**Background**

Survey firms that map coasts, pipelines and forests need an uncrewed aircraft that rises vertically from a small clearing and then surveys for a full working day on a fixed wing. Crews bring it in a van and rig it on site. A small aircraft maker will build it for sale to these firms.

**Goals**
- Carry 4 kg of payload, camera included, at a take-off mass of 55 kg.
- Take off from and land in a clearing 5 m square, with 3 minutes of hover per flight.
- Survey at 110 km/h for 8 hours without refilling.
- Touch down at up to 1.5 m/s without damage.
- Withstand gusts of 3 g at full mass.
- Break down by hand, without tools, into units no longer than 1.8 m.
- Cost less than 45,000 euros to build, with less than 80,000 euros of airframe tooling in all.

**Constraints**
- 60 aircraft a year.
- The camera is given: a gimbal with a 120 mm ball, 1.6 kg, whose 84 mm base has four M3 holes on a 60 mm circle. It must see level ahead and straight down.
- Sites have petrol but no mains supply.
- Supply voltage stays below 60 V, also when fully charged.
- The aircraft is stored and flown between -10 and 45 °C.
- The maker is a light fabrication shop. It has no laminating room and nobody trained to lay up fibre.

---

Positions are in mm: x forward from the wing's leading edge, y to the left, z up from the ground.

**What the flight asks for**

1. **Hover.** 55 kg weighs 540 N, or on average 135 N on each of four rotors. A 774 mm disc then needs about 135 × 10.8 m/s / 0.7 = 2.1 kW.
2. **Cruise.** At an assumed lift-to-drag ratio of 12, drag is 45 N. At 30.6 m/s and 70% propeller efficiency that takes 2.0 kW.
3. **Energy.** Eight hours of cruise is 16 kWh. Batteries at 184 Wh/kg would weigh 87 kg, more than the whole aircraft. Cruise therefore burns petrol, and the main batteries are sized for the hover.

**Rising on four rotors, cruising on one**

4. **Separate lift and cruise drives.** Tilting electric rotors would save a propeller, but need a generator sized for cruise and tilting joints in the lift path. Four fixed rotors and a petrol pusher have neither. The pusher leaves the nose to the camera.
5. **Twin booms,** 1,080 apart, carry the rotors and let the pusher turn between them. The rear rotors lean outward by 8° and the front ones by 4°, which also helps yaw. The lean leaves about 56 mm between the rear discs and the pusher's; upright rotors would leave about 17.
6. **Inverted-U tail.** A tailplane at boom height, z 508, would lie in the pusher's stream, which reaches from z 120 to 704. At z 830 it is clear. The fins' noses sweep back 36° and pass about 80 mm behind the rear discs; unswept, they would stand inside them.
7. **Lift drives.** Hover at 4,000 rpm takes 2,080 W / 419 rad/s = 5.0 N m of the motor's rated 5.5. The front motors are nearer the centre of gravity, carry 53% of the weight and need 5.3. At 1.5 times hover thrust they take 8 of the 9 N m peak. Two 6-cell packs in series give 44.4 V and 22 Ah, and hover draws about 225 A, motor losses included.
8. **Pusher drive.** The 70 cc twin gives 4.7 kW against 2.0 kW in cruise. Its 1 kW starter-generator recharges the packs in flight, since sites have no mains.

**A light wing without laminating**

9. **Area.** 1.29 m² loads the wing to 418 Pa. At 110 km/h the lift coefficient is 0.73, and stall comes near 80 km/h.
10. **Spars.** Bought carbon tubes take the bending. At 3 g the lift gives about 670 N m at the pod's seat, before relief from the booms' weight. The 40 × 36 tube has a section modulus of 2,160 mm³, so it sees 310 MPa. Outboard, past y 1,317, about 60 N m are left, and the 25 × 22 tube of 614 mm³ sees 100 MPa.
11. **Skins.** Injection moulds for skins over a metre long would use up the tooling money. Polycarbonate sheet, 1 mm thick, is formed in one-sided hollow moulds instead. The pod, but for its printed nose cone, is 1.5 mm PET, because petrol crazes polycarbonate.
12. **Heat.** Sheet grows more than carbon, so each wing spar is bonded near one place and slides in its other ribs. From the seat to the root, 408 mm × 65e-6 × 30 K = 0.8 mm in the cold, against a 1.5 mm end gap.
13. **Booms.** These are phenolic laminate tubes, 76 across with a 1.5 wall. Between the rotors, carbon strips of 10 × 2.5 along crown and keel give most of the bending stiffness.

**Rigging by hand**

14. Pod, centre wing, two booms, two outer wings and tail come apart. Bolted flanges would need tools. Instead a 35.6 mm joiner, bonded in each boom, enters the wings by 300 mm on either side. Ten toggle latches hold the joints and four winged M6 screws hold the wing.
15. Every electrical field joint has a keyed blind-mate plug. Its contacts float 0.7 mm, so the plugs carry no flight load.

**Landing without dampers**

16. I size the gear for 1.9 m/s, 1.6 times the required energy: 99 J, or 25 J a leg. Each leg of the 6 mm 7075-T6 bows has a rate of about 19 N/mm, so it takes sqrt(2 × 24,800 × 19.4) = 980 N over 51 mm.
17. Each bow rocks on rubber pads at both seats, so its middle springs too and doesn't prise the hardpoints. The seats are 126 wide, and the legs, 54 to 28 wide, see up to 345 MPa. Through an eye the stress is 980 × 205 / 690 = 291 MPa, and at the eye's rim about 1.9 times that, 553, against a yield of 503. So the rim starts to yield at 1.9 × 503 / 553 = 1.7 m/s; with seats 110 wide it would at about 1.5. The seats are widened only toward the other bow, to stay clear of drain hose and heat shield.
18. At 51 mm of travel the silencer's hanger, 92 mm above the ground, keeps 41 mm, and the antennas' tips, at about 80, keep 29.

**Keeping petrol, heat and current apart**

19. The 11 litre HDPE tank lies at the centre of gravity, so burning 8 kg moves the balance by only about 2 mm. A sealed frame and cover part it from the switchgear. The booms' feeds and plugs lie over the tank, though; their sealing against vapour is to be worked out.
20. Bright aluminium shields lie between exhaust and belly. Vent and drain hoses run down the front legs and end below the exhaust.
21. A 500 A fuse and contactor feed the bus bars, and each boom has a 250 A fuse. Leads are 35 mm² from the packs, 25 to the booms, 10 to the controllers and 8 to the motors. A loop of slack lets each surface's servo be drawn out while plugged in; the controllers' supply leads have slack too.

**Moving the surfaces**

22. At 110 km/h and full deflection, with a hinge coefficient of 0.3, an aileron needs about 0.53 N m, the elevator 0.45 and a rudder 0.2. Their servos are rated at 1 and 0.4 N m, with 1:1 linkages.

**How the shop makes it at 60 a year**

- Skins and pod shells: formed in hollow moulds; most are trimmed on a router.
- Plain ribs, pod frames and floor: laser-cut plywood.
- Root ribs, fillets, couplers and servo covers: nylon powder printing, which needs no tooling for their compound shapes.
- Motor, engine and camera plates, and shields: laser-cut aluminium, folded where needed.
- Gear bows: cut along the grain, rolled and cold-painted, since a powder oven would soften the temper.
- Bought: motors, controllers, propellers, engine, servos, camera, batteries, avionics, latches and carbon tubes.

**Assembly and service**

1. Slide frames and tank onto the pod's floor; bond the rear frame, longerons and firewall.
2. Fit switchgear, fuel bay cover, battery tray and shelves.
3. Close the tubs and decks; add tank stopper, gear, engine, exhaust, camera and nose.
4. Thread ribs onto the wing spars and close the skins; hinge on the surfaces.
5. Build booms and tail.
6. In the field, screw on the centre wing, fit booms and outer wings and close their latches, then do the same with the tail, and fuel up.

Batteries lift out under a hatch with four thumb screws. The surfaces' servos come out with their covers.

**Check against the brief**

- Mass and payload: to be tested by weighing. The mass sum comes to 55 kg with 8 kg of fuel and 4 kg of payload, and nothing is left over, so any excess must come off the airframe.
- Clearing: to be tested. The aircraft fits, with a span of 3.82 m and a length over the blades of 2.60 m, but it must hold its position within 0.59 m on either side. A plain satellite fix strays further, so RTK correction or a landing beacon must be added.
- Hover: to be tested; 3 minutes takes 11 of 22 Ah.
- Speed and endurance: to be tested; 8 kg at an estimated 0.9 kg/h lasts 8.9 h, a thin reserve. At full payload no mass is left for more fuel, so above 1.0 kg/h the airframe must get lighter and the tank larger.
- Touchdown: to be tested. With the rotors still carrying the weight, the rims of the bows' eyes start to yield locally at about 1.7 m/s. That is above the 1.5 asked but below the 1.9 that the gear is sized for, so they are inspected after hard landings. If one skid takes it all, they start at 1.7 / √2 = 1.2 m/s: the eyes need a thicker leaf, to be sized before release.
- Gusts: to be tested by loading the wing, once the spar's 310 MPa is set against the tube maker's strength.
- Units and rigging: met; the longest is a boom, 1,552 of 1,800 mm with its blades turned across. No joint needs a tool.
- Camera: fits its holes and sees level ahead and down; the nose cuts its view from about 18° upward.
- Voltage: met, 12 × 4.2 = 50.4 V fully charged, below 60.
- Temperature: the wing spars have room; the whole aircraft is to be tested.
- Cost: not costed. Formed skins, stock tubes and printed fittings serve it, but parts and hours at 60 a year must be priced against 45,000 euros, and the tooling against 80,000.
- Balance: the centre of gravity lies at the front of its band, so payload beyond the camera belongs near the wing. Its 2.4 kg has no mount in the model yet.
- Exhaust: the temperature at the silencer's PTFE couplers is to be tested; above 260 °C a metal joint must replace them.

design.py (build123d, millimetres) builds the pieces and their assembly, and ends with product, the parts list, where each made piece names the folder of its shop programs. Part 1 of 6:

FILE: design.py
"""Hybrid VTOL survey drone: four lift rotors on two booms, a petrol pusher and an inverted-U tail.

x runs forward from the wing's leading edge, y to the left tip, z up from the ground.
"""
import math
from collections import defaultdict
from functools import cache
from types import SimpleNamespace

from build123d import *


# ---------------------------------------------------------------- skins and bonds
SKIN, POD_SKIN = 1, 1.5
GLUE = 0.1  # bond line
BOND = 0.09  # half of the bond line between two skins
SEAM = 0.3  # between a skin's end and its neighbour
ROOM, TAIL_ROOM, POD_ROOM = SKIN + 0.17, SKIN + 0.05, POD_SKIN + GLUE  # from the outside to what is bonded under a skin
EDGE = SKIN  # half the thickness of a trailing edge
PLY, WEB = 3, 4  # ribs; hinge spars, floor and shelves
FIT, SLIDE = 0.2, 0.5  # play of a bonded tube or unit in its seat, and of what is slid into a printed one at rigging
PILOT, WIDE_PILOT = 1.7, 2.2  # for 2.2 and 2.9 tapping screws
CLEAR = {2.2: 2.5, 3: 3.4, 4: 4.5, 5: 5.5, 6: 6.6}
FAR = 2000  # reaches past any piece

# Aerofoil sides as Bezier nets: (share of the chord, height over the chord).
UPPER = ((0, 0), (0, 0.075), (0.22, 0.19), (0.6, 0.1), (1, 0))
LOWER = ((0, 0), (0, 0.055), (0.2, 0.055), (0.6, 0.022), (1, 0))
EVEN = ((0, 0), (0, 0.05), (0.22, 0.09), (0.6, 0.062), (1, 0))
WING_FOIL, TAIL_FOIL = (UPPER, LOWER), (EVEN, EVEN)

# ---------------------------------------------------------------- wing
WING_Z, ROOT_CHORD, TIP_CHORD = 488, 360, 242
HALF_SPAN, BOOM_Y, SADDLE_HALF = 1900, 540, 45
CENTRE_HALF, PANEL_Y = BOOM_Y - SADDLE_HALF, BOOM_Y + SADDLE_HALF
PANEL = HALF_SPAN - PANEL_Y
SPAR_AT, SPAR_D, SPAR_WALL, PANEL_SPAR = (-98, 12), 40, 2, 732  # x and z
OUTER_SPAR_D, OUTER_SPAR_WALL, OUTER_SPAR_L, BUSH_L, BUSH_COLLAR = 25, 1.5, 610, 90, 3  # runs on to the last rib
END_GAP = 1.5  # skins grow more with heat than spars, so a spar is bonded at one place and slides in its other ribs
NOSE_STRIP, NOSE_STRIP_T, NOSE_FLAT = 10, 1, 2  # laps both skins so far behind the leading edge; its flat leaves room for a bead of glue
DRAG_AT, DRAG_D, DRAG_WALL, PANEL_DRAG = (-250, 8), 14, 2, 155  # rear spar
JOINER_D, JOINER_WALL, JOINER_L = 35.6, 2.8, 690
DOWEL_D, DOWEL_L = 9.9, 230
ROOT_WEB, ROOT_DEPTH, SEAT_WEB = 5, 48, 7
WIRE_X, WIRE_Z, WIRE_D = -185, 12, 26  # cable way through the ribs
CENTRE_RIBS = (220, 360)
PANEL_RIBS = (150, 330, 520, 724, 915, 1080, 1243)  # from the panel's root
TIP_FLANGE, TIP_PLUG, TIP_CAP = 2.5, 9, 8
WING_LATCH_X, WING_LATCH_Z = -133, 38
SEAT_Y, SEAT_X, SEAT_Z, SEAT_WINDOW = 82, (-46, -276), (24, 9), 36  # winged screws
SEAT_BOSS_D = 14
AILERON_SPAN, AILERON_HINGE_X, AILERON_HINGE_Z = (730, 1240), (-262, -196), 4
AILERON_GAP, AILERON_END_GAP = 6, 1.5
AILERON_HINGES, AILERON_LINK = (30, 260, 485), 90  # along the hinge line
LAMP_AT, LAMP_SIZE, LAMP_PITCH = (-85, 8), (95, 30, 6), 77
SCOOP_ROWS = ((-295, 125, 68), (-335, 117, 61), (-375, 96, 48), (-410, 64, 34), (-433, 30, 21), (-442, 12, 11))  # x, half width, height
SCOOP_WALL = 1.4

# ---------------------------------------------------------------- booms
BOOM_Z, BOOM_D, BOOM_WALL = 508, 76, 1.5
BOOM_CAP, BOOM_CAP_X = (10, 2.5), (-720, 450)  # a strip along its crown and another along its keel
BOOM_FRONT, BOOM_NOSE, JOINT_X = 620, 42, -890
BOOM_R, BOOM_PLUG_R, BOOM_SEAT_R = BOOM_D / 2, BOOM_D / 2 - BOOM_WALL - GLUE, BOOM_D / 2 + GLUE
BOOM_DROP = WING_Z - BOOM_Z  # the chord plane, seen from the boom's axis
FILLET_LIP, FILLET_EDGE = (5, 2.5), 1.1  # its lip stands so far over the wing's nose and tail; its edge, on the boom
FILLET_RUN, FILLET_WRAP = (52, 26), 40  # it runs out so far ahead of the wing and astern, and so many degrees round the boom
FILLET_POCKETS, FILLET_RIM = ((-74, 0), (-153, -122), (-330, -262)), 2
ROTOR_X, ROTOR_CANTS = (555, -820), (4, 8)  # the rotors lean outward, so that their thrust helps to yaw; the rear ones clear the pusher
PEDESTAL_HALF, PEDESTAL_TOP, PEDESTAL_SKIRT = 64, 48, 39.7
PEDESTAL_SCREWS = ((-46, 36), (-12, 61), (12, 61), (46, 36))  # x, and degrees from the top
MOTOR_BOLTS, MOTOR_PAD_Z, SLEEVE_D, BACKING = 40, 18, 8, (56, 12, 3)  # four M4 on a square, which clamp metal only
MOTOR_PLATE_D, MOTOR_PLATE_T, MOTOR_PLATE_BORE = 74, 4, 20
MOTOR_D, MOTOR_FOOT, MOTOR_H = 106, 7, 53
LIFT_R, LIFT_HUB_D, LIFT_HUB_H, LIFT_PCD = 387, 38, 12, 23
LIFT_BLADE = ((12, 26, 10, 0), (45, 34, 9, 10), (90, 62, 7, 20), (135, 68, 6, 17), (200, 58, 5, 13), (275, 44, 3.8, 10), (340, 30, 2.6, 8),
              (375, 18, 1.8, 7), (LIFT_R, 7, 1.2, 7))  # radius, chord, thickness, pitch
LIFT_ANGLES = {("left", 0): 25, ("left", 1): 92, ("right", 0): -43, ("right", 1): 1}
PROP_PLATE_T = 3
ESC_X, ESC_FACE, ESC_LEDGE = (416, -683), 44, 33
ESC_PLATE, ESC_BODY, ESC_PITCH, ESC_WINDOW = (88, 44, 3), (72, 38, 22), 81, (96, 50)
ESC_SOCKETS, ESC_SOCKETS_X = (24, 24, 13), -20  # on its inner face
PHASE_X, PHASE_D = (468, -738), 20  # where the motor leads leave the boom
BOOM_LATCH_Y = 30
COUPLER_L, SPINE_D, SPINE_WALL, SPINE_SPAN = 122, 30, 1.5, (-480, 110)
KEY_Z, PIN_D, PIN_L, TAIL_PLUG_Z = -26, 6, 30, 25

# ---------------------------------------------------------------- tail (x from the boom joint, s up the fin)
CANT, FIN_S = 30, 340
FIN_NOSE, FIN_HINGE, FIN_TAIL = (-288, -535), (-549, -691), (-623, -738)  # x at s = 0 and at FIN_S
TAIL_RING, TAIL_END, TAIL_END_R = 22, -551, 34
FIN_SPAR_X, FIN_SPAR_S = (-381, -590), (30, 322)
TAIL_SPAR_D, TAIL_SPAR_WALL = 16, 1
FIN_LATCH_X, FIN_LATCH_Z, FIN_PINS, FIN_PLUG_X = -620, 4.5, (-562, -672), -648
RUDDER_SPAN, RUDDER_HINGES, RUDDER_LINK = (29, 338), (58, 200, 340), 90
TAIL_GAP = 3  # from a hinge line to the fixed surface
TAILPLANE_X, TAILPLANE_Z, TAILPLANE_CHORD, TAILPLANE_HINGE = -1441, 830, 216, -154
TAILPLANE_HALF, CORNER_R, CORNER_SPIGOT = 312, 35, 12
CORNER_WALL, CORNER_SOLE = 1.5, 18  # the sole holds pins, plug and catch
TAILPLANE_SPAR_X, TAILPLANE_SPAR_HALF, TAILPLANE_RIBS = -41, 328, (100, 200)
TAILPLANE_WIRE_X = -100
ELEVATOR_HALF, ELEVATOR_HINGES = 338, (-275, -80, 80, 275)

# ---------------------------------------------------------------- control linkage (x forward from the hinge line, y along it)
SURFACE_GAP, HINGE_LEG_D, HINGE_LEG = 4, 4, 15
HINGE_BLOCK = (8, 20, 7.4)
HORN_T = 3
HORN_FRONT = -SURFACE_GAP - WEB
BALL_W, EYE_SHANK = 6, 21
HORN_Y = (BALL_W + HORN_T) / 2
SERVO_Y, SERVO_UP = 19.6, 10  # the ears' underside, from the pushrod; the case's top, from there
SERVO_SOCKET = (9, 5, 3)
# The two sizes of servo, each with its linkage and bay. A dome's rows are z, centre and half axes
STANDARD = SimpleNamespace(
    name="Servo", case=(40.4, 20), ears=(54.5, 2.5), axis=10.1, down=26.7, boss=13, holes=(49.5, (-5, 5)), socket=(-20, 0), torque=(1, 3.2),
    screw="Unit screw", bore=CLEAR[3], pilot=WIDE_PILOT, link=55, arm=22, horn="Horn", heel=-38,
    rod="Pushrod", post=(8, 10, 8.5),
    cover=((34, 96), (-22, 60)), screws=[(x, y) for x in (41, 89) for y in (-17.5, 55.5)], opening=[((34, 96), (-13, 51))],
    ribs=[((36.6, 44.6), (SERVO_Y, 50.5)), ((85.6, 93.6), (SERVO_Y, 50.5)), ((92.8, 95.6), (-12.5, 50.5))],
    mouth=47, dome=((-5, (55, 2.5), (27, 15.5)), (-22, (55, 2.5), (23.5, 13.5)), (-30.5, (55, 2.5), (14, 9))))
SLIM = SimpleNamespace(
    name="Slim servo", case=(30, 10), ears=(42, 1.5), axis=5.5, down=22, boss=9, holes=(36, (0,)), socket=(-17, 0), torque=(0.4, 1.1),
    screw="Skin screw", bore=CLEAR[2.2], pilot=PILOT, link=49, arm=20, horn="Rudder horn", heel=-26,
    rod="Short pushrod", post=(6, 8, 4),
    cover=((35.5, 80.5), (-10, 43)), screws=[(77, -6), (77, 39), (40, 39)],
    opening=[((35.5, 72), (-7.5, 28.5)), ((35.5, 80.5), (0, 28.5)), ((42.5, 74.5), (0, 42.5))], ribs=[],
    mouth=45, dome=((-10, (54, 10.5), (20, 20)), (-21.5, (52.5, 5.5), (16.5, 15)), (-28.5, (49, 2.5), (12.5, 10))))
PUSHRODS = {"Pushrod": 30, "Short pushrod": 25}

# ---------------------------------------------------------------- latches and plugs
LATCH_HOOK, LATCH_SEAM, LATCH_SHEET, LATCH_BAIL_Z = 13.2, 12.4, 0.8, 3.6  # from the lever's pivot
LATCH_SCREWS, CATCH_SCREWS = ((-6.5, 0), (-17, 0)), ((6, -4.25), (6, 4.25))
RECESS_X, RECESS_W = (-31, 23.4), 22
DISH_SLOPES, DISH_H = (0.4, 1, 1.2), 24  # the wing latches' pockets widen so much toward wing, boom and sides for each mm of height
WING_PLUG, TAIL_PLUG, PLUG_DEPTH, PLUG_NOSE = (52, 18), (16, 9), 14, 10
PLUG_FLOAT, PLUG_LEAD_IN, PLUG_POLES = 0.7, 1, 19  # a socket's contacts float further each way than any field joint can move
FEED_Z, FEED_Y, FEED_BOSS, FEED_FLANGE = 473, 11.5, (59, 48, 3.5), 6  # the two plugs between pod and wing

# ---------------------------------------------------------------- pod
POD_ROWS = (  # x, half width, roof, shoulder, widest line, chine, belly
    (-400, 95, 469, 447, 370, 322, 293), (-330, 111, 470, 455, 370, 266, 226), (-280, 119, 471, 458, 370, 243, 201),
    (-220, 124, 471, 460, 370, 238, 195), (-120, 125, 471, 461, 370, 238, 195), (-40, 125, 472, 462, 370, 238, 195),
    (30, 125, 486, 466, 370, 238, 195), (120, 125, 503, 469, 370, 238, 195), (220, 125, 517, 470, 370, 238, 195),
    (360, 124, 528, 469, 370, 238, 195), (480, 121, 522, 458, 370, 236, 195), (600, 111, 499, 435, 370, 234, 195),
    (722, 92, 453, 404, 370, 238, 199), (780, 74, 414, 378, 350, 244, 209), (825, 52, 366, 342, 318, 250, 223),
    (852, 29, 318, 306, 291, 258, 240), (866, 6, 280, 276, 272, 268, 264))
POD_STATIONS = (*range(-400, 751, 50), 790, 820, 842, 857, 866)
PARTING_Z, POD_TAIL, POD_JOINT, NOSE_JOINT = 370, -378, 100, 722
HATCH_EDGE, HATCH_REAR, HATCH_GAP, HATCH_CORNER_R = ((268, PARTING_Z), (180, 520)), 191, 0.5, 8  # x and z of the slanted seam; its x across the roof
STRAP_HALF, STRAP_T, FINGER_T, SCREW_ROW, NOSE_RING_Z = 18, 4.5, 5, 9, 230
UPPER_SCREWS, LOWER_SCREWS, SHOULDER_SCREWS, SHOULDER_Y = 16, 18, (26, 56, 140, 166, 192), 108
FINGER_FROM = (99, 459)  # y and z of the inner and lower edge of a joint strap's finger
NOSE_SCREW_Z = range(245, 396, 30)
FRAME_T, FIREWALL_T, POD_FRAMES = 6, 5, (465, 634)
HARDPOINT, HARDPOINT_BOLTS, HARDPOINT_BOLT_Z, HARDPOINT_THREAD = (16, 30, 35), 20, -26, 20
MAIN_FRAMES = (SEAT_X[0] + HARDPOINT[0] / 2, SEAT_X[1] - HARDPOINT[0] / 2 - FRAME_T)  # their rear faces
WING_SEAT_Z, GEAR_SEAT_Z, GEAR_SEAT_Y = 471, 193, 55
GEAR_X = (SEAT_X[0], -210)  # the two bows
GEAR_FRAME_X = GEAR_X[1] + HARDPOINT[0] / 2
FLOOR_Z, FLOOR_HALF, FLOOR_END, FLOOR_BEARER_X = 231, 95, 640, 260  # z of its underside
FLANGE_NUTS = {3: (4.2, 4, 10, 0.8), 5: (6.3, 5, 17, 1.2), 6: (7.5, 5, 19, 1.5)}  # barrel, its length, flange, its thickness
LONGERON_W, LONGERON_END = 14, 698
SHELF_Z, SHELF_X, SHELF_BOLTS_X = PARTING_Z + FRAME_T / 2, (460, 645), (490, 560)
HATCH_SCREW_X, HATCH_SCREW_Z = (300, 610), 381
SHELF_WAY_AT, SHELF_WAY = (564, -52), (56, 12)  # leads pass down to the floor's units
CLIPS_X, CLIP_Y, CLIP_Z, CLIP_EYE, CLIP_T, CLIP_WALL = (262, 430), 106, 404, (13, 26), 12, 2.5
FRAME_WINDOW_Z, TOP_WAY_Z, TOP_WAY = 431, 450, (110, 20)  # hoses pass through a frame's window, leads through its slot
FUEL_FRAME_X, FUEL_WINDOW_Z, FUEL_COVER_HALF, FUEL_COVER_TOP = 119, 418, 107, 430  # the wall between petrol and switchgear
FUEL_COVER_SCREWS = [(side * 101.5, z) for side in (1, -1) for z in (255, 335, 415)]
TANK_X = (MAIN_FRAMES[1] + FRAME_T + SLIDE, FUEL_FRAME_X + FRAME_T - SLIDE)  # from the rear main frame to the fuel bay's cover
TANK_HALF, TANK_H, TANK_R, TANK_WALL = 95, 168, 22, 3  # 11 litres
TANK_NECK_X, TANK_NECK_D, TANK_NECK_H, TANK_STRAPS, TANK_BEADS = -244, 50, 12, (-165, 30), (-120, -10)
TANK_MOUTH_D, FUEL_LEVEL = 30, 152  # the full tank has air over it
BUNG, STOPPER_CAP_D, STOPPER_PLATE_D, STOPPER_T = (31, 12), 38, 28, 3  # a screw draws the plate up, and the bung swells in the mouth
STOPPER_WAYS = {"feed": (-6, -6), "filler": (6, 6), "vent": (-6, 6), "level": (6, -6)}
FUEL_TUBE_D, FUEL_TUBE_WALL, FUEL_TUBE_R, FUEL_TUBE_TOP, FUEL_TUBE_REACH = 4, 0.5, 8, 12, 20  # for hose of 3 bore
STUB_DEPTH, DIP_DEPTH, LEVEL_D = 24, TANK_H + TANK_NECK_H - TANK_WALL - 3, 6  # below the tank's mouth
SERVICE_WINDOW = (44, 90, 8)  # over the tank's stopper and under the wing; it also airs the fuel bay
BATTERY, BATTERY_X, BATTERY_STRAPS, TRAY_T, PAD_T = (210, 92, 66), 350, (295, 405), 1, 3
BUS_AT, BUS_BLOCK, BUS_BAR, BUS_PITCH = (186, -58), (108, 74, 9), (104, 18, 3), 30
BUS_STUDS = {"left": -39, "supply": -13, "branch": 13, "right": 39}  # one lug on each; the booms' plus lugs lie on fuses
BUS_BOLTS, BUS_WALL, BUS_COVER_T, BUS_SCREWS = ((-48, 0), (48, 0)), (80, 7, 32), 3, (-24, 24)
BOOM_FUSE, FUSE_BUSH = (22, 22, 12), (8, 14, 2)  # the bush's collar, its flange and the flange's thickness
CABLE_LUGS = {"Power lug": (13.5, 2.5, 6.4), "Fuse lug": (12, 2.5, 8.4), "Branch lug": (7.5, 1.5, 6.4)}  # barrel, palm's thickness, hole
CABLE_LUG_W, CABLE_LUG_REACH, CABLE_LUG_H = 14, 15, 22
BATTERY_POLES, POLE_D, POLE_H, BATTERY_DATA_X = (-80, 12), 15, 8, -98  # x and y of a pack's two power sockets
BOARD_AT, BOARD, BOARD_HOLES, BOARD_POST = (512, -55), (84, 64, 1.6), (76, 56), 10
BOXES = {  # size, and x, y, turn on the floor or shelf, or across and up on the firewall or the fuel bay's cover
    "Main fuse": ((60, 26, 26), "floor", (172, 81, 0)), "Branch fuses": ((60, 28, 22), "floor", (190, -2, 0)),
    "Contactor": ((60, 50, 55), "floor", (200, 40, 0)), "Data radio": ((100, 50, 22), "floor", (545, -56, 0)),
    "Mission computer": ((110, 62, 28), "floor", (550, 3, 0)), "Backup battery": ((100, 44, 56), "floor", (545, 59, 0)),
    "Autopilot": ((82, 44, 24), "shelf", (516, 8, 0)),
    "Regulator": ((82, 37, 15.5), "shelf", (516, 62, 0)), "Engine unit": ((70, 64, 21), "shelf", (606, -36, 90)),
    "Satellite receiver": ((50, 50, 16), "shelf", (604, 50, 90)), "Servo regulator": ((80, 50, 18), "cover", (45, 400, 0)),
    "Ignition": ((63, 28, 22), "firewall", (-53, 335, 0)), "Generator controller": ((85, 50, 24), "firewall", (42, 333, 0))}
BOARD_PORTS = {"Autopilot": (-26, 25), "Ignition": (-14.5, 25), "Stop switch": (-5.5, 25), "Avionics switch": (4.5, 25), "Backup battery": (14.5, 25),
               "Regulator": (26, 25), "Engine unit": (-20, -25), "Data radio": (-9, -25), "Mission computer": (1, -25), "Camera": (10, -25),
               "left lamp": (19, -25), "right lamp": (28.5, -25)}
EAR, EAR_T, SOCKET_H, SIGNAL_SOCKET_Y = 5, 2, 3, -20
CAMERA_X, CAMERA_Z, CAMERA_D, CAMERA_HOLE, CAMERA_BASE_D = 708, 185, 120, 128, 84
CAMERA_SHELF_Z, CAMERA_SHELF_END, CAMERA_PCD = 285, 764, 60
DAMPERS, DAMPER_D, DAMPER_H, CAMERA_PLATE_T = (92, 76), 14, 14, 2
ANTENNA_AT, ANTENNA_L = (536, 101), 228
SWITCH_AT, PROBE_AT = (243, 240), (736, -64)  # x, z on the right side; x, y under the nose
SWITCH_BEZEL = (22, 16, 2)
AVIONICS_SWITCH_AT, FILLER_AT = (500, 330), (-150, 420)  # x, z on the left side
VENT_AT, DRAIN_AT, HOSE_WAY_D = (12, 106), (22, -48), 8  # x, y in the belly

# ---------------------------------------------------------------- landing gear
SKID_Y, SKID_D, SKID_WALL, SKID_X = 260, 25, 1.5, (-425, 180)  # front end
BOW_T, BOW_FLAT, BOW_R, BOW_FOOT_R, BOW_SLOPE, BOW_END = 6, 95, 60, 60, 58, 278  # four legs spring back from 55 kg at 1.9 m/s
BOW_SEAT_W, BOW_LEG_W, BOW_FOOT_W = 126, (54, 28), 50  # its width follows the bending moment; a leg's is given at knee and ankle
BOW_SHIFT = 8  # from its eyes to its middle, toward the other bow: clear of drain hose and heat shield
FEET_X = (GEAR_X[0] - BOW_SHIFT, GEAR_X[1] + BOW_SHIFT)
BOW_TAPER_Y, BOW_EDGE_R, BOW_EYE = 68, 100, 11  # an eye has room to rock on its sleeve
BOW_BREAK = 0.4  # its cut edges are broken when it is polished
GEAR_PAD = (10, 20, 3.5)  # bore, outside, thickness: 4 thick as bought, and drawn as the gear bolt squeezes it
GEAR_SLEEVE = (6.4, GEAR_PAD[0], BOW_T + 2 * GEAR_PAD[2])  # the gear bolt tightens on it, and doesn't clamp the bow
SHOE_WALL, SHOE_TOP, SHOE_BOLTS = 3, 39, 28
SKID_Z = SKID_D / 2 + SHOE_WALL

# ---------------------------------------------------------------- engine (x from its rear lugs, z from the crankshaft)
ENGINE_Z, BUFFER_D, BUFFER_H, BUFFERS = 412, 25, 20, (112, 72)  # mounts
SAFETY_AT, SAFETY_PLAY = (0, -34), 3  # a bolt on a sleeve catches the engine plate if a rubber mount tears
ENGINE_PLATE_T, STANDOFF_D, STANDOFF_L, LUGS, LUG_T = 5, 12, 32, (64, 56), 8
ENGINE_X = POD_TAIL - BUFFER_H - ENGINE_PLATE_T - STANDOFF_L
CYLINDER_X, CASE_END, BELL_SPAN, HUB_X = -46, -82, (-128, -99), -138
PORT_AT, PORT_BOLTS, FLANGE_T, GASKET_T = (-41, 62, -36), 36, 4, 0.8  # the left exhaust port
HEADER_D, HEADER_WALL, HEADER_R, HEADER_SLOPE = 20, 1, 330, 62  # each pipe sweeps down and forward in one flat curve
HEADER_RUNS, HEADER_Y = (72, 35), 13  # its straight ends; the two pipes end side by side under the pod
THERMO_SLOPE, THERMO_D, THERMO_L = 48, 5, 15  # a temperature probe, where a pipe has that slope
SILENCER_D, SILENCER_L, SILENCER_GRIP, SILENCER_DROP = 60, 140, 18, 10
HANGER_X, HANGER_T, HANGER_HOLE, HANGER_R = -86, 3, 68, 40
SHIELD_T, SHIELD_R, SHIELD_HALF, SHIELD_FRONT, SHIELD_TAB = 1.5, 2, 70, 0, (58, 288)  # the last is y and z of a screw in the firewall
SHIELD_KNEES, SHIELD_SLOPES = (-262, -322), (25.5, 42)  # x of its folds, and its slope behind each
SHIELD_LAP, SHIELD_CORNER_R = 20, 6  # its two sheets lap at the rear gear bolts
INTAKE_X, THROTTLE_AT = -69, (-69, -34, 44)
PUSHER_R, PUSHER_HUB_D, PUSHER_HUB_H, PUSHER_PCD, PUSHER_ANGLE = 292, 52, 22, 29, 28
PUSHER_BLADE = ((19, 22, 17, 20), (45, 32, 14, 32), (85, 44, 9, 33), (130, 46, 7, 25), (185, 40, 5, 18), (240, 29, 3.4, 14), (278, 17, 2, 12),
                (PUSHER_R, 6, 1.2, 12))

LOW = (Align.CENTER, Align.CENTER, Align.MIN)
HIGH = (Align.CENTER, Align.CENTER, Align.MAX)
CUT, KEEP = Mode.SUBTRACT, Mode.INTERSECT
ALL = (-FAR, FAR)
X, Y, Z = Vector(1, 0, 0), Vector(0, 1, 0), Vector(0, 0, 1)


# ================================================================ features and frames
def block(xs, ys, zs, mode=Mode.ADD):
    """A box between the given limits, in the open builder."""
    with Locations((min(xs), min(ys), min(zs))):
        Box(*(abs(b - a) for a, b in (xs, ys, zs)), align=Align.MIN, mode=mode)


def round_bar(d, a, b, mode=Mode.ADD):
    """A cylinder from a to b, in the open builder."""
    run = Vector(b) - Vector(a)
    with Locations(Plane(a, z_dir=run)):
        Cylinder(d / 2, run.length, align=LOW, mode=mode)


def holes(d, places, depth, above=0.0):
    """Holes along -z of each place, starting that far above it."""
    with Locations(*[place * Pos(0, 0, above) for place in places]):
        Cylinder(d / 2, depth + above, align=HIGH, mode=CUT)


def frame(origin, z_dir, x_dir=None):
    return Plane(origin, x_dir=x_dir, z_dir=z_dir).location


def twin(place):
    """The same place on the other side of the aircraft."""
    plane = Plane(place)
    origin, x_dir, z_dir = (Vector(v.X, -v.Y, v.Z) for v in (plane.origin, plane.x_dir, plane.z_dir))
    return frame(origin, z_dir, x_dir)


def other_hand(shape):
    with BuildPart() as part:
        add(mirror(shape, Plane.XZ, mode=Mode.PRIVATE))
    return part.part


def corners(width, height):
    return [(x * width / 2, y * height / 2) for x in (-1, 1) for y in (-1, 1)]


def ring_of(diameter, count, start=0):
    return [(diameter / 2 * math.cos(a), diameter / 2 * math.sin(a)) for a in (math.radians(start + 360 * k / count) for k in range(count))]


def between(pair, share):
    return pair[0] + (pair[1] - pair[0]) * share


def on_surface(body, start, way):
    """The place, z along the outward normal, where a ray from inside leaves the body."""
    point, normal = max(body.find_intersection_points(Axis(start, way)), key=lambda hit: (hit[0] - Vector(start)).dot(Vector(way)))
    return frame(point, normal)


def cut_face(body, plane):
    """The body's section, lying in the plane's own coordinates."""
    with BuildPart():
        cut = section(body, section_by=plane, mode=Mode.PRIVATE)
    return plane.to_local_coords(max(cut.faces(), key=lambda face: face.area))


def tube(d, wall, length):
    with BuildPart() as part:
        with BuildSketch():
            Circle(d / 2)
            Circle(d / 2 - wall, mode=CUT)
        extrude(amount=length)
    return part.part


# ================================================================ aerofoils
def bezier(net, t):
    while len(net) > 1:
        net = [between(pair, t) for pair in zip(net, net[1:])]
    return net[0]


def foil_side(shape, chord, up, inset=0.0, length=None, start=0.0):
    """One side of an aerofoil in XZ, nose at the origin: inset inside the outline, and cut off at length."""
    net = [Vector(-u * chord, 0, v * chord + BOND + EDGE * u) for u, v in shape]
    slopes = [b - a for a, b in zip(net, net[1:])]
    end, low, high = inset - (length or chord), 0.0, 1.0
    for _ in range(30):
        low, high = ((low + high) / 2, high) if bezier(net, (low + high) / 2).X > end else (low, (low + high) / 2)
    points = []
    for t in (high * k / 12 for k in range(13)):
        way = bezier(slopes, t).normalized()
        points.append(bezier(net, t) + Vector(-way.Z, 0, way.X) * inset)
    points[0], points[-1] = Vector(-inset, 0, start), Vector(end, 0, points[-1].Z)
    ways = [bezier(slopes, t) * (high * (len(net) - 1)) for t in (0, high)]
    ways[0] *= 1 - inset * 0.75 * -net[2].X / slopes[0].Z ** 2  # the nose's radius shrinks by the inset
    flip = lambda v: Vector(v.X, 0, up * v.Z)
    return Edge.make_spline([*map(flip, points)], [*map(flip, ways)], parameters=[k / 12 for k in range(13)], scale=False)


def foil(shapes, chord, inset=0.0, length=None):
    """The closed outline."""
    top, bottom = (foil_side(shape, chord, up, inset, length) for shape, up in zip(shapes, (1, -1)))
    return Wire([top, Edge.make_line(top @ 1, bottom @ 1), bottom])


def foil_skin(shape, chord, up):
    """The section of one skin, from the parting at the nose to the parting at the trailing edge."""
    outer, inner = (foil_side(shape, chord, up, inset, start=BOND) for inset in (0, SKIN))
    rim = [outer @ 1, Vector(-chord, 0, up * BOND), Vector(SKIN - chord, 0, up * BOND), inner @ 1]
    return Wire([outer, *(Edge.make_line(a, b) for a, b in zip(rim, rim[1:])), inner, Edge.make_line(inner @ 0, outer @ 0)])


def foil_height(shape, chord, x):
    return (foil_side(shape, chord, 1, length=-x) @ 1).Z


def spanwise(outline, span, count=2, nose=lambda y: 0):
    """A loft along y through outline(y)."""
    stations = [between(span, k / (count - 1)) for k in range(count)]
    return Solid.make_loft([Pos(nose(y), y, 0) * outline(y) for y in stations], ruled=count == 2)


def panel_chord(y):
    return ROOT_CHORD - (ROOT_CHORD - TIP_CHORD) * (y / PANEL) ** 3


def fin_chord(s):
    return between(FIN_NOSE, s / FIN_S) - between(FIN_TAIL, s / FIN_S)


@cache
def centre_body(inset=0.0, length=None):
    return spanwise(lambda y: foil(WING_FOIL, ROOT_CHORD, inset, length), (-CENTRE_HALF - 20, CENTRE_HALF + 20))


@cache
def panel_body(inset=0.0, length=None):
    return spanwise(lambda y: foil(WING_FOIL, panel_chord(y), inset, length), (-20, PANEL + 20), 8)


@cache
def tailplane_body(inset=0.0):
    return spanwise(lambda y: foil(TAIL_FOIL, TAILPLANE_CHORD, inset), (-ELEVATOR_HALF - 20, ELEVATOR_HALF + 20))


@cache
def fin_body(inset=0.0, fixed=False):
    """The fin with its rudder, or only the fixed part, closed ahead of the hinge line."""
    length = lambda s: fin_front(s) if fixed else None
    return spanwise(lambda s: foil(TAIL_FOIL, fin_chord(s), inset, length(s)), (2 * inset, FIN_S + 20 + inset), nose=lambda s: between(FIN_NOSE, s / FIN_S))


def fin_front(s):
    return between(FIN_NOSE, s / FIN_S) - between(FIN_HINGE, s / FIN_S) - TAIL_GAP / math.cos(math.radians(RUDDER_SWEEP))


# Hinge frames: y along the hinge line, x forward, the horn toward -z.
AILERON_SWEEP = math.degrees(math.atan2(AILERON_HINGE_X[1] - AILERON_HINGE_X[0], AILERON_SPAN[1] - AILERON_SPAN[0]))
RUDDER_SWEEP = math.degrees(math.atan2(FIN_HINGE[0] - FIN_HINGE[1], FIN_S))
AILERON = Pos(AILERON_HINGE_X[0], AILERON_SPAN[0], AILERON_HINGE_Z) * Rot(0, 0, -AILERON_SWEEP)
RUDDER = Pos(FIN_HINGE[0], 0, 0) * Rot(0, 0, RUDDER_SWEEP)
ELEVATOR = Pos(TAILPLANE_HINGE, 0, 0)
AILERON_SERVO, RUDDER_SERVO, ELEVATOR_SERVO = AILERON * Pos(0, AILERON_LINK, 0), RUDDER * Pos(0, RUDDER_LINK, 0), ELEVATOR
SERVOS = {"aileron": STANDARD, "rudder": SLIM, "elevator": STANDARD}

# The left wing and boom and the right fin are drawn; their twins are mirrored.
WING, PANEL_ROOT, BOOM = Pos(0, 0, WING_Z), Pos(0, PANEL_Y, WING_Z), Pos(0, BOOM_Y, BOOM_Z)
FIN = Pos(JOINT_X, -BOOM_Y, BOOM_Z) * Rot(90 - CANT, 0, 0)
TAILPLANE = Pos(TAILPLANE_X, 0, TAILPLANE_Z)
ENGINE = Pos(ENGINE_X, 0, ENGINE_Z)

# Latch frames: x toward the catch, z out of the recess.
ROOT_LATCH = frame((WING_LATCH_X, LATCH_SEAM, WING_LATCH_Z), Z, -Y)
SADDLE_LATCHES = [frame((WING_LATCH_X, side * (SADDLE_HALF + LATCH_SEAM), WING_LATCH_Z + BOOM_DROP), Z, -Y * side) for side in (1, -1)]
BOOM_LATCHES = [frame((LATCH_SEAM, side * BOOM_LATCH_Y, 0), Y * side, -X) for side in (1, -1)]
FIN_LATCH = frame((FIN_LATCH_X, FIN_S - LATCH_SEAM, FIN_LATCH_Z), Z, Y)
LATCH_SCREW_PLACES = [Pos(x, y, LATCH_SHEET) for x, y in LATCH_SCREWS]
CATCH_SCREW_PLACES = [Pos(LATCH_HOOK + x, y, LATCH_SHEET) for x, y in CATCH_SCREWS]


@cache
def recess():
    """The rounded rectangle that a latch lies in."""
    with BuildPart() as part:
        with BuildSketch():
            with Locations((sum(RECESS_X) / 2, 0)):
                RectangleRounded(RECESS_X[1] - RECESS_X[0], RECESS_W, 7)
        extrude(amount=40)
    return part.part


def dish_outline(z):
    """The section of a wing latch's pocket, so far above its floor."""
    wing, boom, side = (slope * z for slope in DISH_SLOPES)
    with BuildSketch() as outline:
        with Locations(((sum(RECESS_X) - wing + boom) / 2, 0)):
            RectangleRounded(RECESS_X[1] - RECESS_X[0] + wing + boom, RECESS_W + 2 * side, 9 + side)
    return outline.sketch


@cache
def dish():
    with BuildPart() as part:
        loft([Pos(0, 0, z) * dish_outline(z) for z in (0, DISH_H)])
    return part.part


def dish_notch(latch):
    """Lets the pocket through a wing's skin, in the open builder."""
    extrude(latch * dish_outline(foil_height(UPPER, ROOT_CHORD, WING_LATCH_X) - WING_LATCH_Z), 10, both=True, mode=CUT)


def latch_seat(place, screws, pocket=None):
    add(place * (pocket or recess()), mode=CUT)
    holes(PILOT, [place * screw for screw in screws], 7.5)


def plug_seat(size, place):
    """The pocket of a plug or socket, whose mating face lies in z = 0 of place."""
    with Locations(place):
        Box(size[0] + FIT, size[1] + FIT, 2 * PLUG_DEPTH, mode=CUT)
        Box(size[0] - 4, size[1] - 2, 2 * PLUG_DEPTH + 20, mode=CUT)


def cover_prism(bay, margin=0.0):
    xs, ys = SERVOS[bay].cover
    with BuildPart() as part:
        block((xs[0] - margin, xs[1] + margin), (ys[0] - margin, ys[1] + margin), (-40, -AILERON_HINGE_Z))
        fillet(part.edges().filter_by(Axis.Z), 4 + margin)
    return part.part


def cover_window(bay):
    add(BAYS[bay][1] * cover_prism(bay, SEAM), mode=CUT)


def horn_slot(bay):
    with Locations(BAYS[bay][1]):
        block((SERVOS[bay].heel - 2, 0), (HORN_Y - HORN_T / 2 - 0.5, HORN_Y + HORN_T / 2 + 0.5), (-40, 0), CUT)


# ================================================================ centre wing
ROOT_RIBS = [Pos(0, -CENTRE_HALF, 0), twin(Pos(0, -CENTRE_HALF, 0))]
SEATS = [(x, side * SEAT_Y) for x in SEAT_X for side in (1, -1)]
FEED_PLUGS = [Pos(WIRE_X, side * FEED_Y, FEED_Z) for side in (1, -1)]
CENTRE_SPAR = 2 * (CENTRE_HALF - ROOT_WEB - END_GAP)
FEED_WINDOW = (FEED_BOSS[0] + 1, FEED_BOSS[1] + 1, FEED_BOSS[2] + 0.5)


def centre_skin(shape, up):
    return spanwise(lambda y: foil_skin(shape, ROOT_CHORD, up), (SEAM - CENTRE_HALF, CENTRE_HALF - SEAM))


def make_centre_top_skin():
    with BuildPart() as part:
        add(centre_skin(UPPER, 1))
        with BuildSketch():
            with Locations(*SEATS):
                RectangleRounded(SEAT_WINDOW, SEAT_WINDOW, 6)
        extrude(amount=60, mode=CUT)
        for latch in (ROOT_RIBS[0] * ROOT_LATCH, twin(ROOT_RIBS[0] * ROOT_LATCH)):
            dish_notch(latch)
    return part.part


def make_centre_bottom_skin():
    with BuildPart() as part:
        add(centre_skin(LOWER, -1))
        with BuildSketch():
            with Locations(*SEATS):
                Circle(SEAT_BOSS_D / 2 + 1)
            with Locations((WIRE_X, 0)):
                RectangleRounded(*FEED_WINDOW)
        extrude(amount=-60, mode=CUT)
    return part.part


def feed_holder(room, up):
    """Holds one half of the plugs between pod and wing: its flange is bonded behind a skin, its boss stands through the window."""
    with BuildPart() as part:
        with BuildSketch(Plane.XY.offset(FEED_Z)):
            with Locations((WIRE_X, 0)):
                RectangleRounded(*(size + 2 * FEED_FLANGE for size in FEED_BOSS))
        extrude(amount=up * 9)
        add(room, mode=KEEP)
        with BuildSketch(Plane.XY.offset(FEED_Z)):
            with Locations((WIRE_X, 0)):
                RectangleRounded(*FEED_BOSS)
        extrude(amount=up * (PLUG_DEPTH + 2))
        for plug in FEED_PLUGS:
            plug_seat(WING_PLUG, plug)
    return part.part


def make_wing_plug_holder():
    return feed_holder(WING * centre_body(SKIN + GLUE), 1)


def blunt(body, inset=0.0):
    """The body, with its nose cut flat."""
    with BuildPart() as part:
        add(body)
        block((-NOSE_FLAT - inset, 1), ALL, ALL, CUT)
    return part.part


def nose_strip(body, span):
    """Lines up the two skins at the leading edge and makes their seam a lap joint."""
    with BuildPart() as part:
        add(body(ROOM))
        block((-NOSE_STRIP, -NOSE_FLAT), span, ALL, KEEP)
        add(blunt(body(ROOM + NOSE_STRIP_T, TIP_CHORD / 2), NOSE_STRIP_T), mode=CUT)
    return part.part


def make_centre_nose_strip():
    return nose_strip(centre_body, (ROOT_WEB + SLIDE - CENTRE_HALF, CENTRE_HALF - ROOT_WEB - SLIDE))


def wing_rib(chord, front=None, drag=False, spar=SPAR_D):
    """A plywood rib in XY, which starts behind the nose strip; front: where it ends ahead of the aileron."""
    with BuildPart() as part:
        with BuildSketch():
            add(Plane.XZ.to_local_coords(Face(foil(WING_FOIL, chord, ROOM, front or 0.94 * chord))))
            with Locations((-NOSE_STRIP - GLUE, 0)):
                Rectangle(chord, 200, align=(Align.MAX, Align.CENTER), mode=KEEP)
            with Locations(SPAR_AT):
                Circle((spar + FIT) / 2, mode=CUT)
            with Locations((-0.13 * chord, 0.026 * chord)):
                SlotOverall(0.1 * chord, 0.06 * chord, mode=CUT)
            with Locations((WIRE_X / ROOT_CHORD * chord, WIRE_Z / ROOT_CHORD * chord)):
                SlotOverall((0.2 if spar == SPAR_D else 0.14) * chord, WIRE_D / ROOT_CHORD * chord, mode=CUT)
            if drag:
                with Locations(DRAG_AT):
                    Circle((DRAG_D + FIT) / 2, mode=CUT)
        extrude(amount=PLY)
    return part.part


def make_wing_rib():
    return wing_rib(ROOT_CHORD, drag=True)


def make_seat_rib():
    """Carries two of the winged screws that hold the wing on the pod."""
    with BuildPart() as part:
        block((-0.94 * ROOT_CHORD, -NOSE_STRIP - GLUE), (-SEAT_WEB / 2, SEAT_WEB / 2), (-30, 50))
        for x, z in zip(SEAT_X, SEAT_Z):
            block((x - SEAT_WINDOW / 2 - 3, x + SEAT_WINDOW / 2 + 3), (-SEAT_WINDOW / 2 - 3, SEAT_WINDOW / 2 + 3), (z - 5, 50))
        for (x, z), d in ((SPAR_AT, SPAR_D), (DRAG_AT, DRAG_D)):
            round_bar(d + 6, (x, -15, z), (x, 15, z))
        add(centre_body(ROOM), mode=KEEP)
        for x, z in zip(SEAT_X, SEAT_Z):
            round_bar(SEAT_BOSS_D, (x, 0, WING_SEAT_Z - WING_Z), (x, 0, z - 1))
            with BuildSketch(Plane.XY.offset(z)):
                with Locations((x, 0)):
                    RectangleRounded(SEAT_WINDOW - 1, SEAT_WINDOW - 1, 6)
            extrude(amount=40, mode=CUT)
            holes(CLEAR[6], [Pos(x, 0, z)], 60)
        for (x, z), d in ((SPAR_AT, SPAR_D + FIT), (DRAG_AT, DRAG_D + FIT)):
            round_bar(d, (x, -30, z), (x, 30, z), CUT)
        with BuildSketch(Plane.XZ):
            with Locations((WIRE_X, WIRE_Z)):
                SlotOverall(56, WIRE_D)
        extrude(amount=SEAT_WEB, both=True, mode=CUT)
    return part.part


@cache
def make_root_rib():
    """Closes a wing end that faces -y, and holds spars, latch and plug."""
    with BuildPart() as part:
        block((-0.97 * ROOT_CHORD, 0), (0, ROOT_WEB), (-30, 50))
        block((WING_LATCH_X - 19, WING_LATCH_X + 19), (0, ROOT_DEPTH), (WING_LATCH_Z - 9, 50))
        with Locations(frame((WIRE_X, 0, WIRE_Z), Y, X)):
            Box(WING_PLUG[0] + 6, WING_PLUG[1] + 6, PLUG_DEPTH + 2, align=LOW)
        for (x, z), d in ((SPAR_AT, SPAR_D), (DRAG_AT, DRAG_D)):
            round_bar(d + 6, (x, 0, z), (x, 24, z))
        add(centre_body(ROOM), mode=KEEP)
        for (x, z), d, inner in ((SPAR_AT, SPAR_D, JOINER_D), (DRAG_AT, DRAG_D, DOWEL_D)):
            round_bar(d + FIT, (x, ROOT_WEB, z), (x, ROOT_DEPTH, z), CUT)
            round_bar(inner + 0.5, (x, 0, z), (x, ROOT_WEB, z), CUT)
        latch_seat(ROOT_LATCH, LATCH_SCREW_PLACES, dish())
        plug_seat(WING_PLUG, frame((WIRE_X, 0, WIRE_Z), -Y, X))
    return part.part


def make_root_rib_mirrored():
    return other_hand(make_root_rib())


def make_centre_spar():
    return tube(SPAR_D, SPAR_WALL, CENTRE_SPAR)


def make_centre_drag_spar():
    return tube(DRAG_D, DRAG_WALL, CENTRE_SPAR)


def make_wing_dowel():
    with BuildPart() as part:
        Cylinder(DOWEL_D / 2, DOWEL_L, align=LOW)
        chamfer(part.edges().filter_by(GeomType.CIRCLE), 1)
    return part.part

def make_scoop():
    """Leads air from over the wing down to the engine."""
    with BuildPart() as part:
        for wall, mode in ((0, Mode.ADD), (SCOOP_WALL, CUT)):
            for k, (x, half, height) in enumerate(SCOOP_ROWS):
                taper = 1 + (k / 3.5) ** 2  # the wall is measured square to the slope
                with BuildSketch(Plane.YZ.offset(x + (wall if k in (0, len(SCOOP_ROWS) - 1) else 0))):
                    Ellipse(half - wall * taper, height - wall * taper)
            loft(mode=mode)
        block(ALL, ALL, (-100, 3), CUT)
        add(Pos(0, 0, GLUE) * centre_body(), mode=CUT)
    return part.part


# ================================================================ outer wing
def panel_skin(shape, up):
    return spanwise(lambda y: foil_skin(shape, panel_chord(y), up), (SEAM, PANEL - TIP_FLANGE - SEAM), 8)


def behind(hinge, ahead, span, radius=0):
    """All that lies behind a line parallel to a hinge, between two stations."""
    with BuildPart() as part:
        with Locations(hinge):
            block((-300, ahead), (-FAR, FAR), (-60, 60))
        block(ALL, span, ALL, KEEP)
        if radius:
            fillet(part.edges().filter_by(Axis.Z), radius)
    return part.part


AILERON_ENDS = (AILERON_SPAN[0] + AILERON_END_GAP, AILERON_SPAN[1] - AILERON_END_GAP)


@cache
def make_panel_top_skin_left():
    with BuildPart() as part:
        add(panel_skin(UPPER, 1))
        add(behind(AILERON, AILERON_GAP, AILERON_SPAN, 3.5), mode=CUT)
        dish_notch(ROOT_LATCH)
    return part.part


@cache
def make_panel_bottom_skin_left():
    with BuildPart() as part:
        add(panel_skin(LOWER, -1))
        add(behind(AILERON, AILERON_GAP, AILERON_SPAN, 3.5), mode=CUT)
        cover_window("aileron")
    return part.part


def make_panel_top_skin_right():
    return other_hand(make_panel_top_skin_left())


def make_panel_bottom_skin_right():
    return other_hand(make_panel_bottom_skin_left())


def make_panel_rib(number):
    """Ribs 2 to 7 of an outer wing; the first is the centre wing's."""
    y = PANEL_RIBS[number - 1]
    front = None
    if AILERON_SPAN[0] < y < AILERON_SPAN[1]:
        share = (y + PLY - AILERON_SPAN[0]) / (AILERON_SPAN[1] - AILERON_SPAN[0])
        front = ROOM - between(AILERON_HINGE_X, share) - AILERON_GAP - WEB - 0.3
    return wing_rib(panel_chord(y + PLY), front, spar=SPAR_D if y < PANEL_SPAR else OUTER_SPAR_D)


@cache
def make_panel_nose_strip_left():
    return nose_strip(panel_body, (ROOT_WEB + SLIDE, PANEL - TIP_PLUG - SLIDE))


def make_panel_nose_strip_right():
    return other_hand(make_panel_nose_strip_left())


def make_panel_spar():
    return tube(SPAR_D, SPAR_WALL, PANEL_SPAR - ROOT_WEB)


def make_outer_spar():
    return tube(OUTER_SPAR_D, OUTER_SPAR_WALL, OUTER_SPAR_L)


def make_spar_bush():
    """Bonded between the panel's spar and the outer one; its collar stops on the larger tube's end."""
    bore, seat = (OUTER_SPAR_D + FIT) / 2, (SPAR_D - FIT) / 2 - SPAR_WALL
    with BuildPart() as part:
        with BuildSketch(Plane.XZ):
            Polygon((bore, 0), (seat - 1, 0), (seat, 1), (seat, 22), (bore + 2, 26), (bore + 2, BUSH_L - 29), (seat, BUSH_L - 25), (seat, BUSH_L - BUSH_COLLAR),
                    (SPAR_D / 2, BUSH_L - BUSH_COLLAR), (SPAR_D / 2, BUSH_L), (bore + 1, BUSH_L), (bore, BUSH_L - 1), align=None)
        revolve(axis=Axis.Z)
    return part.part


def make_panel_drag_spar():
    return tube(DRAG_D, DRAG_WALL, PANEL_DRAG - ROOT_WEB)


LAMP = frame((LAMP_AT[0], PANEL, LAMP_AT[1]), Y, X)
LAMP_SCREWS = [Pos(side * LAMP_PITCH / 2, 0, LAMP_SIZE[2] - 2.5) for side in (-1, 1)]


@cache
def make_tip_rib_left():
    """Its bevelled cap has a notch that shelters the lamp."""
    with BuildPart() as part:
        add(panel_body(ROOM))
        block((-0.9 * TIP_CHORD, 0), (PANEL - TIP_PLUG, PANEL - TIP_FLANGE), ALL, KEEP)
        extrude(Pos(0, PANEL, 0) * Face(foil(WING_FOIL, TIP_CHORD)), TIP_FLANGE, -Y)
        add(Solid.make_loft([Pos(0, PANEL, 0) * foil(WING_FOIL, TIP_CHORD), Pos(0, PANEL + TIP_CAP, 0) * foil((LOWER, LOWER), TIP_CHORD)], ruled=True))
        with Locations(LAMP):
            Box(LAMP_SIZE[0] + 4, 100, TIP_CAP, align=LOW, mode=CUT)
        holes(WIDE_PILOT, [LAMP * screw for screw in LAMP_SCREWS], 20)
        holes(8, [LAMP], 20)  # the lamp's lead
    return part.part


def make_tip_rib_right():
    return other_hand(make_tip_rib_left())


def hinge_spar(room, hinge, x, span, hinges):
    """A plywood strip in XY that fills the room's section at x from a hinge line; its x runs along the hinge."""
    with BuildPart() as part:
        with BuildSketch():
            add(cut_face(room, Plane(hinge * Plane.YZ.offset(x).location)))
            with Locations((sum(span) / 2, 0)):
                Rectangle(span[1] - span[0], 100, mode=KEEP)
            with Locations(*[(y, 0) for y in hinges]):
                Circle((HINGE_LEG_D + FIT) / 2, mode=CUT)
        extrude(amount=WEB)
    return part.part


def make_hinge_block():
    """Bonded behind a hinge spar, so that a hinge's leg is held over its whole length."""
    with BuildPart() as part:
        Box(*HINGE_BLOCK, align=(Align.MIN, Align.CENTER, Align.CENTER))
        round_bar(HINGE_LEG_D + FIT, (0, 0, 0), (HINGE_BLOCK[0], 0, 0), CUT)
    return part.part


def wedge_rib(shapes, chord, front, room=ROOM):
    """Closes a control surface's end; it lies in XY, measured from the nose of the whole aerofoil."""
    with BuildPart() as part:
        with BuildSketch():
            add(Plane.XZ.to_local_coords(Face(foil(shapes, chord, room, chord - 12))))
            with Locations((-front, 0)):
                Rectangle(200, 100, align=(Align.MAX, Align.CENTER), mode=KEEP)
        extrude(amount=PLY)
    return part.part


def make_aileron_false_spar():
    return hinge_spar(panel_body(ROOM), AILERON, AILERON_GAP, (0, 516), AILERON_HINGES)


def make_aileron_spar():
    return hinge_spar(panel_body(ROOM), AILERON, -SURFACE_GAP - WEB, (2, 511), AILERON_HINGES)


AILERON_RIBS = (AILERON_ENDS[0] + 0.5, AILERON_ENDS[1] - PLY - 0.5)


def make_aileron_rib(number):
    y = AILERON_RIBS[number - 1]
    hinge_x = between(AILERON_HINGE_X, (y - AILERON_SPAN[0]) / (AILERON_SPAN[1] - AILERON_SPAN[0]))
    return wedge_rib(WING_FOIL, panel_chord(y + PLY), -hinge_x + SURFACE_GAP + WEB + 0.2)


def aileron_skin(shape, up):
    with BuildPart() as part:
        add(panel_skin(shape, up))
        add(behind(AILERON, -SURFACE_GAP, AILERON_ENDS), mode=KEEP)
        if up < 0:
            horn_slot("aileron")
    return part.part


def make_aileron_top_skin_left():
    return aileron_skin(UPPER, 1)


def make_aileron_bottom_skin_left():
    return aileron_skin(LOWER, -1)


def make_aileron_top_skin_right():
    return other_hand(make_aileron_top_skin_left())


def make_aileron_bottom_skin_right():
    return other_hand(make_aileron_bottom_skin_left())


# ================================================================ servo bays, in the frame of their pushrod
BAYS = {"aileron": (panel_body, AILERON_SERVO), "rudder": (fin_body, RUDDER_SERVO), "elevator": (tailplane_body, ELEVATOR_SERVO)}


def bay_body(bay, inset=0.0):
    body, station = BAYS[bay]
    return station.inverse() * body(inset)


@cache
def cover_screws(bay):
    return [on_surface(bay_body(bay), (x, y, 0), -Z) for x, y in SERVOS[bay].screws]


def layer(body, xs, ys, thickness):
    """The body's underside between limits, as a plate."""
    with BuildPart() as part:
        block(xs, ys, (-40, 2))
        add(body, mode=KEEP)
        add(Pos(0, 0, thickness) * body, mode=CUT)
    return part.part


@cache
def servo_frame(bay):
    xs, ys = SERVOS[bay].cover
    with BuildPart() as part:
        add(layer(bay_body(bay, ROOM), (xs[0] - 6, xs[1] + 6), (ys[0] - 6, ys[1] + 6), 6))
        for opening in SERVOS[bay].opening:
            block(*opening, ALL, CUT)
        holes(PILOT, cover_screws(bay), 12)
    return part.part


def servo_seat(servo, turn=0):
    """The servo's place in the frame of its pushrod; its case lies forward of the shaft, or is turned aft."""
    return frame((servo.link, SERVO_Y, 0), -Y, -X) * Rot(0, 0, turn)


def ear_screws(servo):
    """In the servo's own frame."""
    pitch, rows = servo.holes
    return [Pos(servo.axis - servo.case[0] / 2 + end * pitch / 2, y, servo.ears[1]) for end in (-1, 1) for y in rows]


def servo_posts(servo, floor):
    """Two posts under the servo's ears, and the ribs that lead their load to the cover's screws, in the open builder."""
    rear, front, (wide, deep, top) = servo.link - servo.axis - SEAM, servo.link - servo.axis + servo.case[0] + SEAM, servo.post
    for xs in ((rear - wide, rear), (front, front + wide)):
        block(xs, (SERVO_Y, SERVO_Y + deep), (floor, top))
    for rib in servo.ribs:
        block(*rib, (floor, 0))
    holes(servo.pilot, [servo_seat(servo) * screw for screw in ear_screws(servo)], servo.ears[1] + deep - 1)


@cache
def servo_cover(bay):
    """Carries the servo; a dome shields its arm."""
    body, servo = bay_body(bay), SERVOS[bay]
    with BuildPart() as posts:
        servo_posts(servo, -20)
        add(Pos(0, 0, SKIN / 2) * body, mode=KEEP)
    with BuildPart() as dome:
        for wall, mode in ((0, Mode.ADD), (1.2, CUT)):
            for (z, centre, (length, width)), rise in zip(servo.dome, (wall, 0, wall)):
                with BuildSketch(Plane.XY.offset(z + rise)):
                    with Locations(centre):
                        Ellipse(length - wall, width - wall)
            loft(mode=mode)
        block((0, servo.mouth), ALL, ALL, CUT)
        add(Pos(0, 0, SKIN / 2) * body, mode=CUT)
    with BuildPart() as part:
        add(layer(body, *servo.cover, SKIN))
        add(cover_prism(bay), mode=KEEP)
        block((0, servo.link + 17), (-7, 11.5), ALL, CUT)
        add([posts.part, dome.part])
        holes(CLEAR[2.2], cover_screws(bay), 3, 1)
    return part.part


def make_servo_frame(bay, mirrored=False):
    return other_hand(servo_frame(bay)) if mirrored else servo_frame(bay)


def make_servo_cover(bay, mirrored=False):
    return other_hand(servo_cover(bay)) if mirrored else servo_cover(bay)


def make_horn(servo):
    """Bonded between two cheeks behind a surface's spar; the pushrod's ball is screwed to its eye."""
    with BuildPart() as part:
        with BuildSketch(Plane.XZ) as outline:
            eye = [(x, z - servo.arm) for x, z in ((-4, -5), (5, -5), (5, 4), (HORN_FRONT, 7))]
            Polygon((HORN_FRONT, 2), (servo.heel, 2), (servo.heel, -servo.arm / 3), *eye, align=None)
            fillet(outline.vertices().filter_by(lambda v: v.X > -5), 3)
            with Locations((0, -servo.arm)):
                Circle(1.5, mode=CUT)  # M3
        extrude(amount=HORN_T / 2, both=True)
    return part.part


HORN_CHEEKS = (HORN_Y - HORN_T / 2 - GLUE - PLY, HORN_Y + HORN_T / 2 + GLUE)


def make_horn_cheek(bay):
    """Fills the surface from skin to skin beside its horn."""
    room = bay_body(bay, SKIN + GLUE)
    with BuildPart() as part:
        with BuildSketch():
            with Locations((HORN_FRONT - GLUE, 0)):
                Rectangle(HORN_FRONT - SERVOS[bay].heel + 4, 60, align=(Align.MAX, Align.CENTER))
            for y in (HORN_CHEEKS[0], HORN_CHEEKS[1] + PLY):
                add(cut_face(room, Plane.XZ.offset(-y)), mode=KEEP)
        extrude(amount=PLY)
    return part.part


# ================================================================ booms, origin on the axis above the wing's leading edge
def around(x, degrees, radius):
    """A place on the boom, that far round from the top toward +y."""
    return Pos(x, 0, 0) * Rot(-degrees, 0, 0) * Pos(0, 0, radius)


PEDESTAL_SCREW_PLACES = [around(x, side * degrees, PEDESTAL_SKIRT) for x, degrees in PEDESTAL_SCREWS for side in (1, -1)]
SLEEVE_PLACES = [Pos(x, y, MOTOR_PAD_Z) for x, y in corners(MOTOR_BOLTS, MOTOR_BOLTS)]
BACKING_PLACES = [Pos(0, side * MOTOR_BOLTS / 2, MOTOR_PAD_Z - BACKING[2]) for side in (1, -1)]
CANTED = [Rot(-cant, 0, 0) for cant in ROTOR_CANTS]
ROTOR_AXES = [Pos(x, 0, 0) * canted for x, canted in zip(ROTOR_X, CANTED)]
PHASE_WAYS = [around(x, cant, BOOM_R) for x, cant in zip(PHASE_X, ROTOR_CANTS)]
ESCS = [frame((x, 0, 0), -Y, way) for x, way in zip(ESC_X, (X, -X))]
SADDLE_PLUGS = [frame((WIRE_X, side * SADDLE_HALF, WIRE_Z + BOOM_DROP), Y * side, X) for side in (1, -1)]
CROSS_BORES = [(SPAR_AT[0], SPAR_AT[1] + BOOM_DROP, JOINER_D + FIT), (DRAG_AT[0], DRAG_AT[1] + BOOM_DROP, DOWEL_D + FIT)]
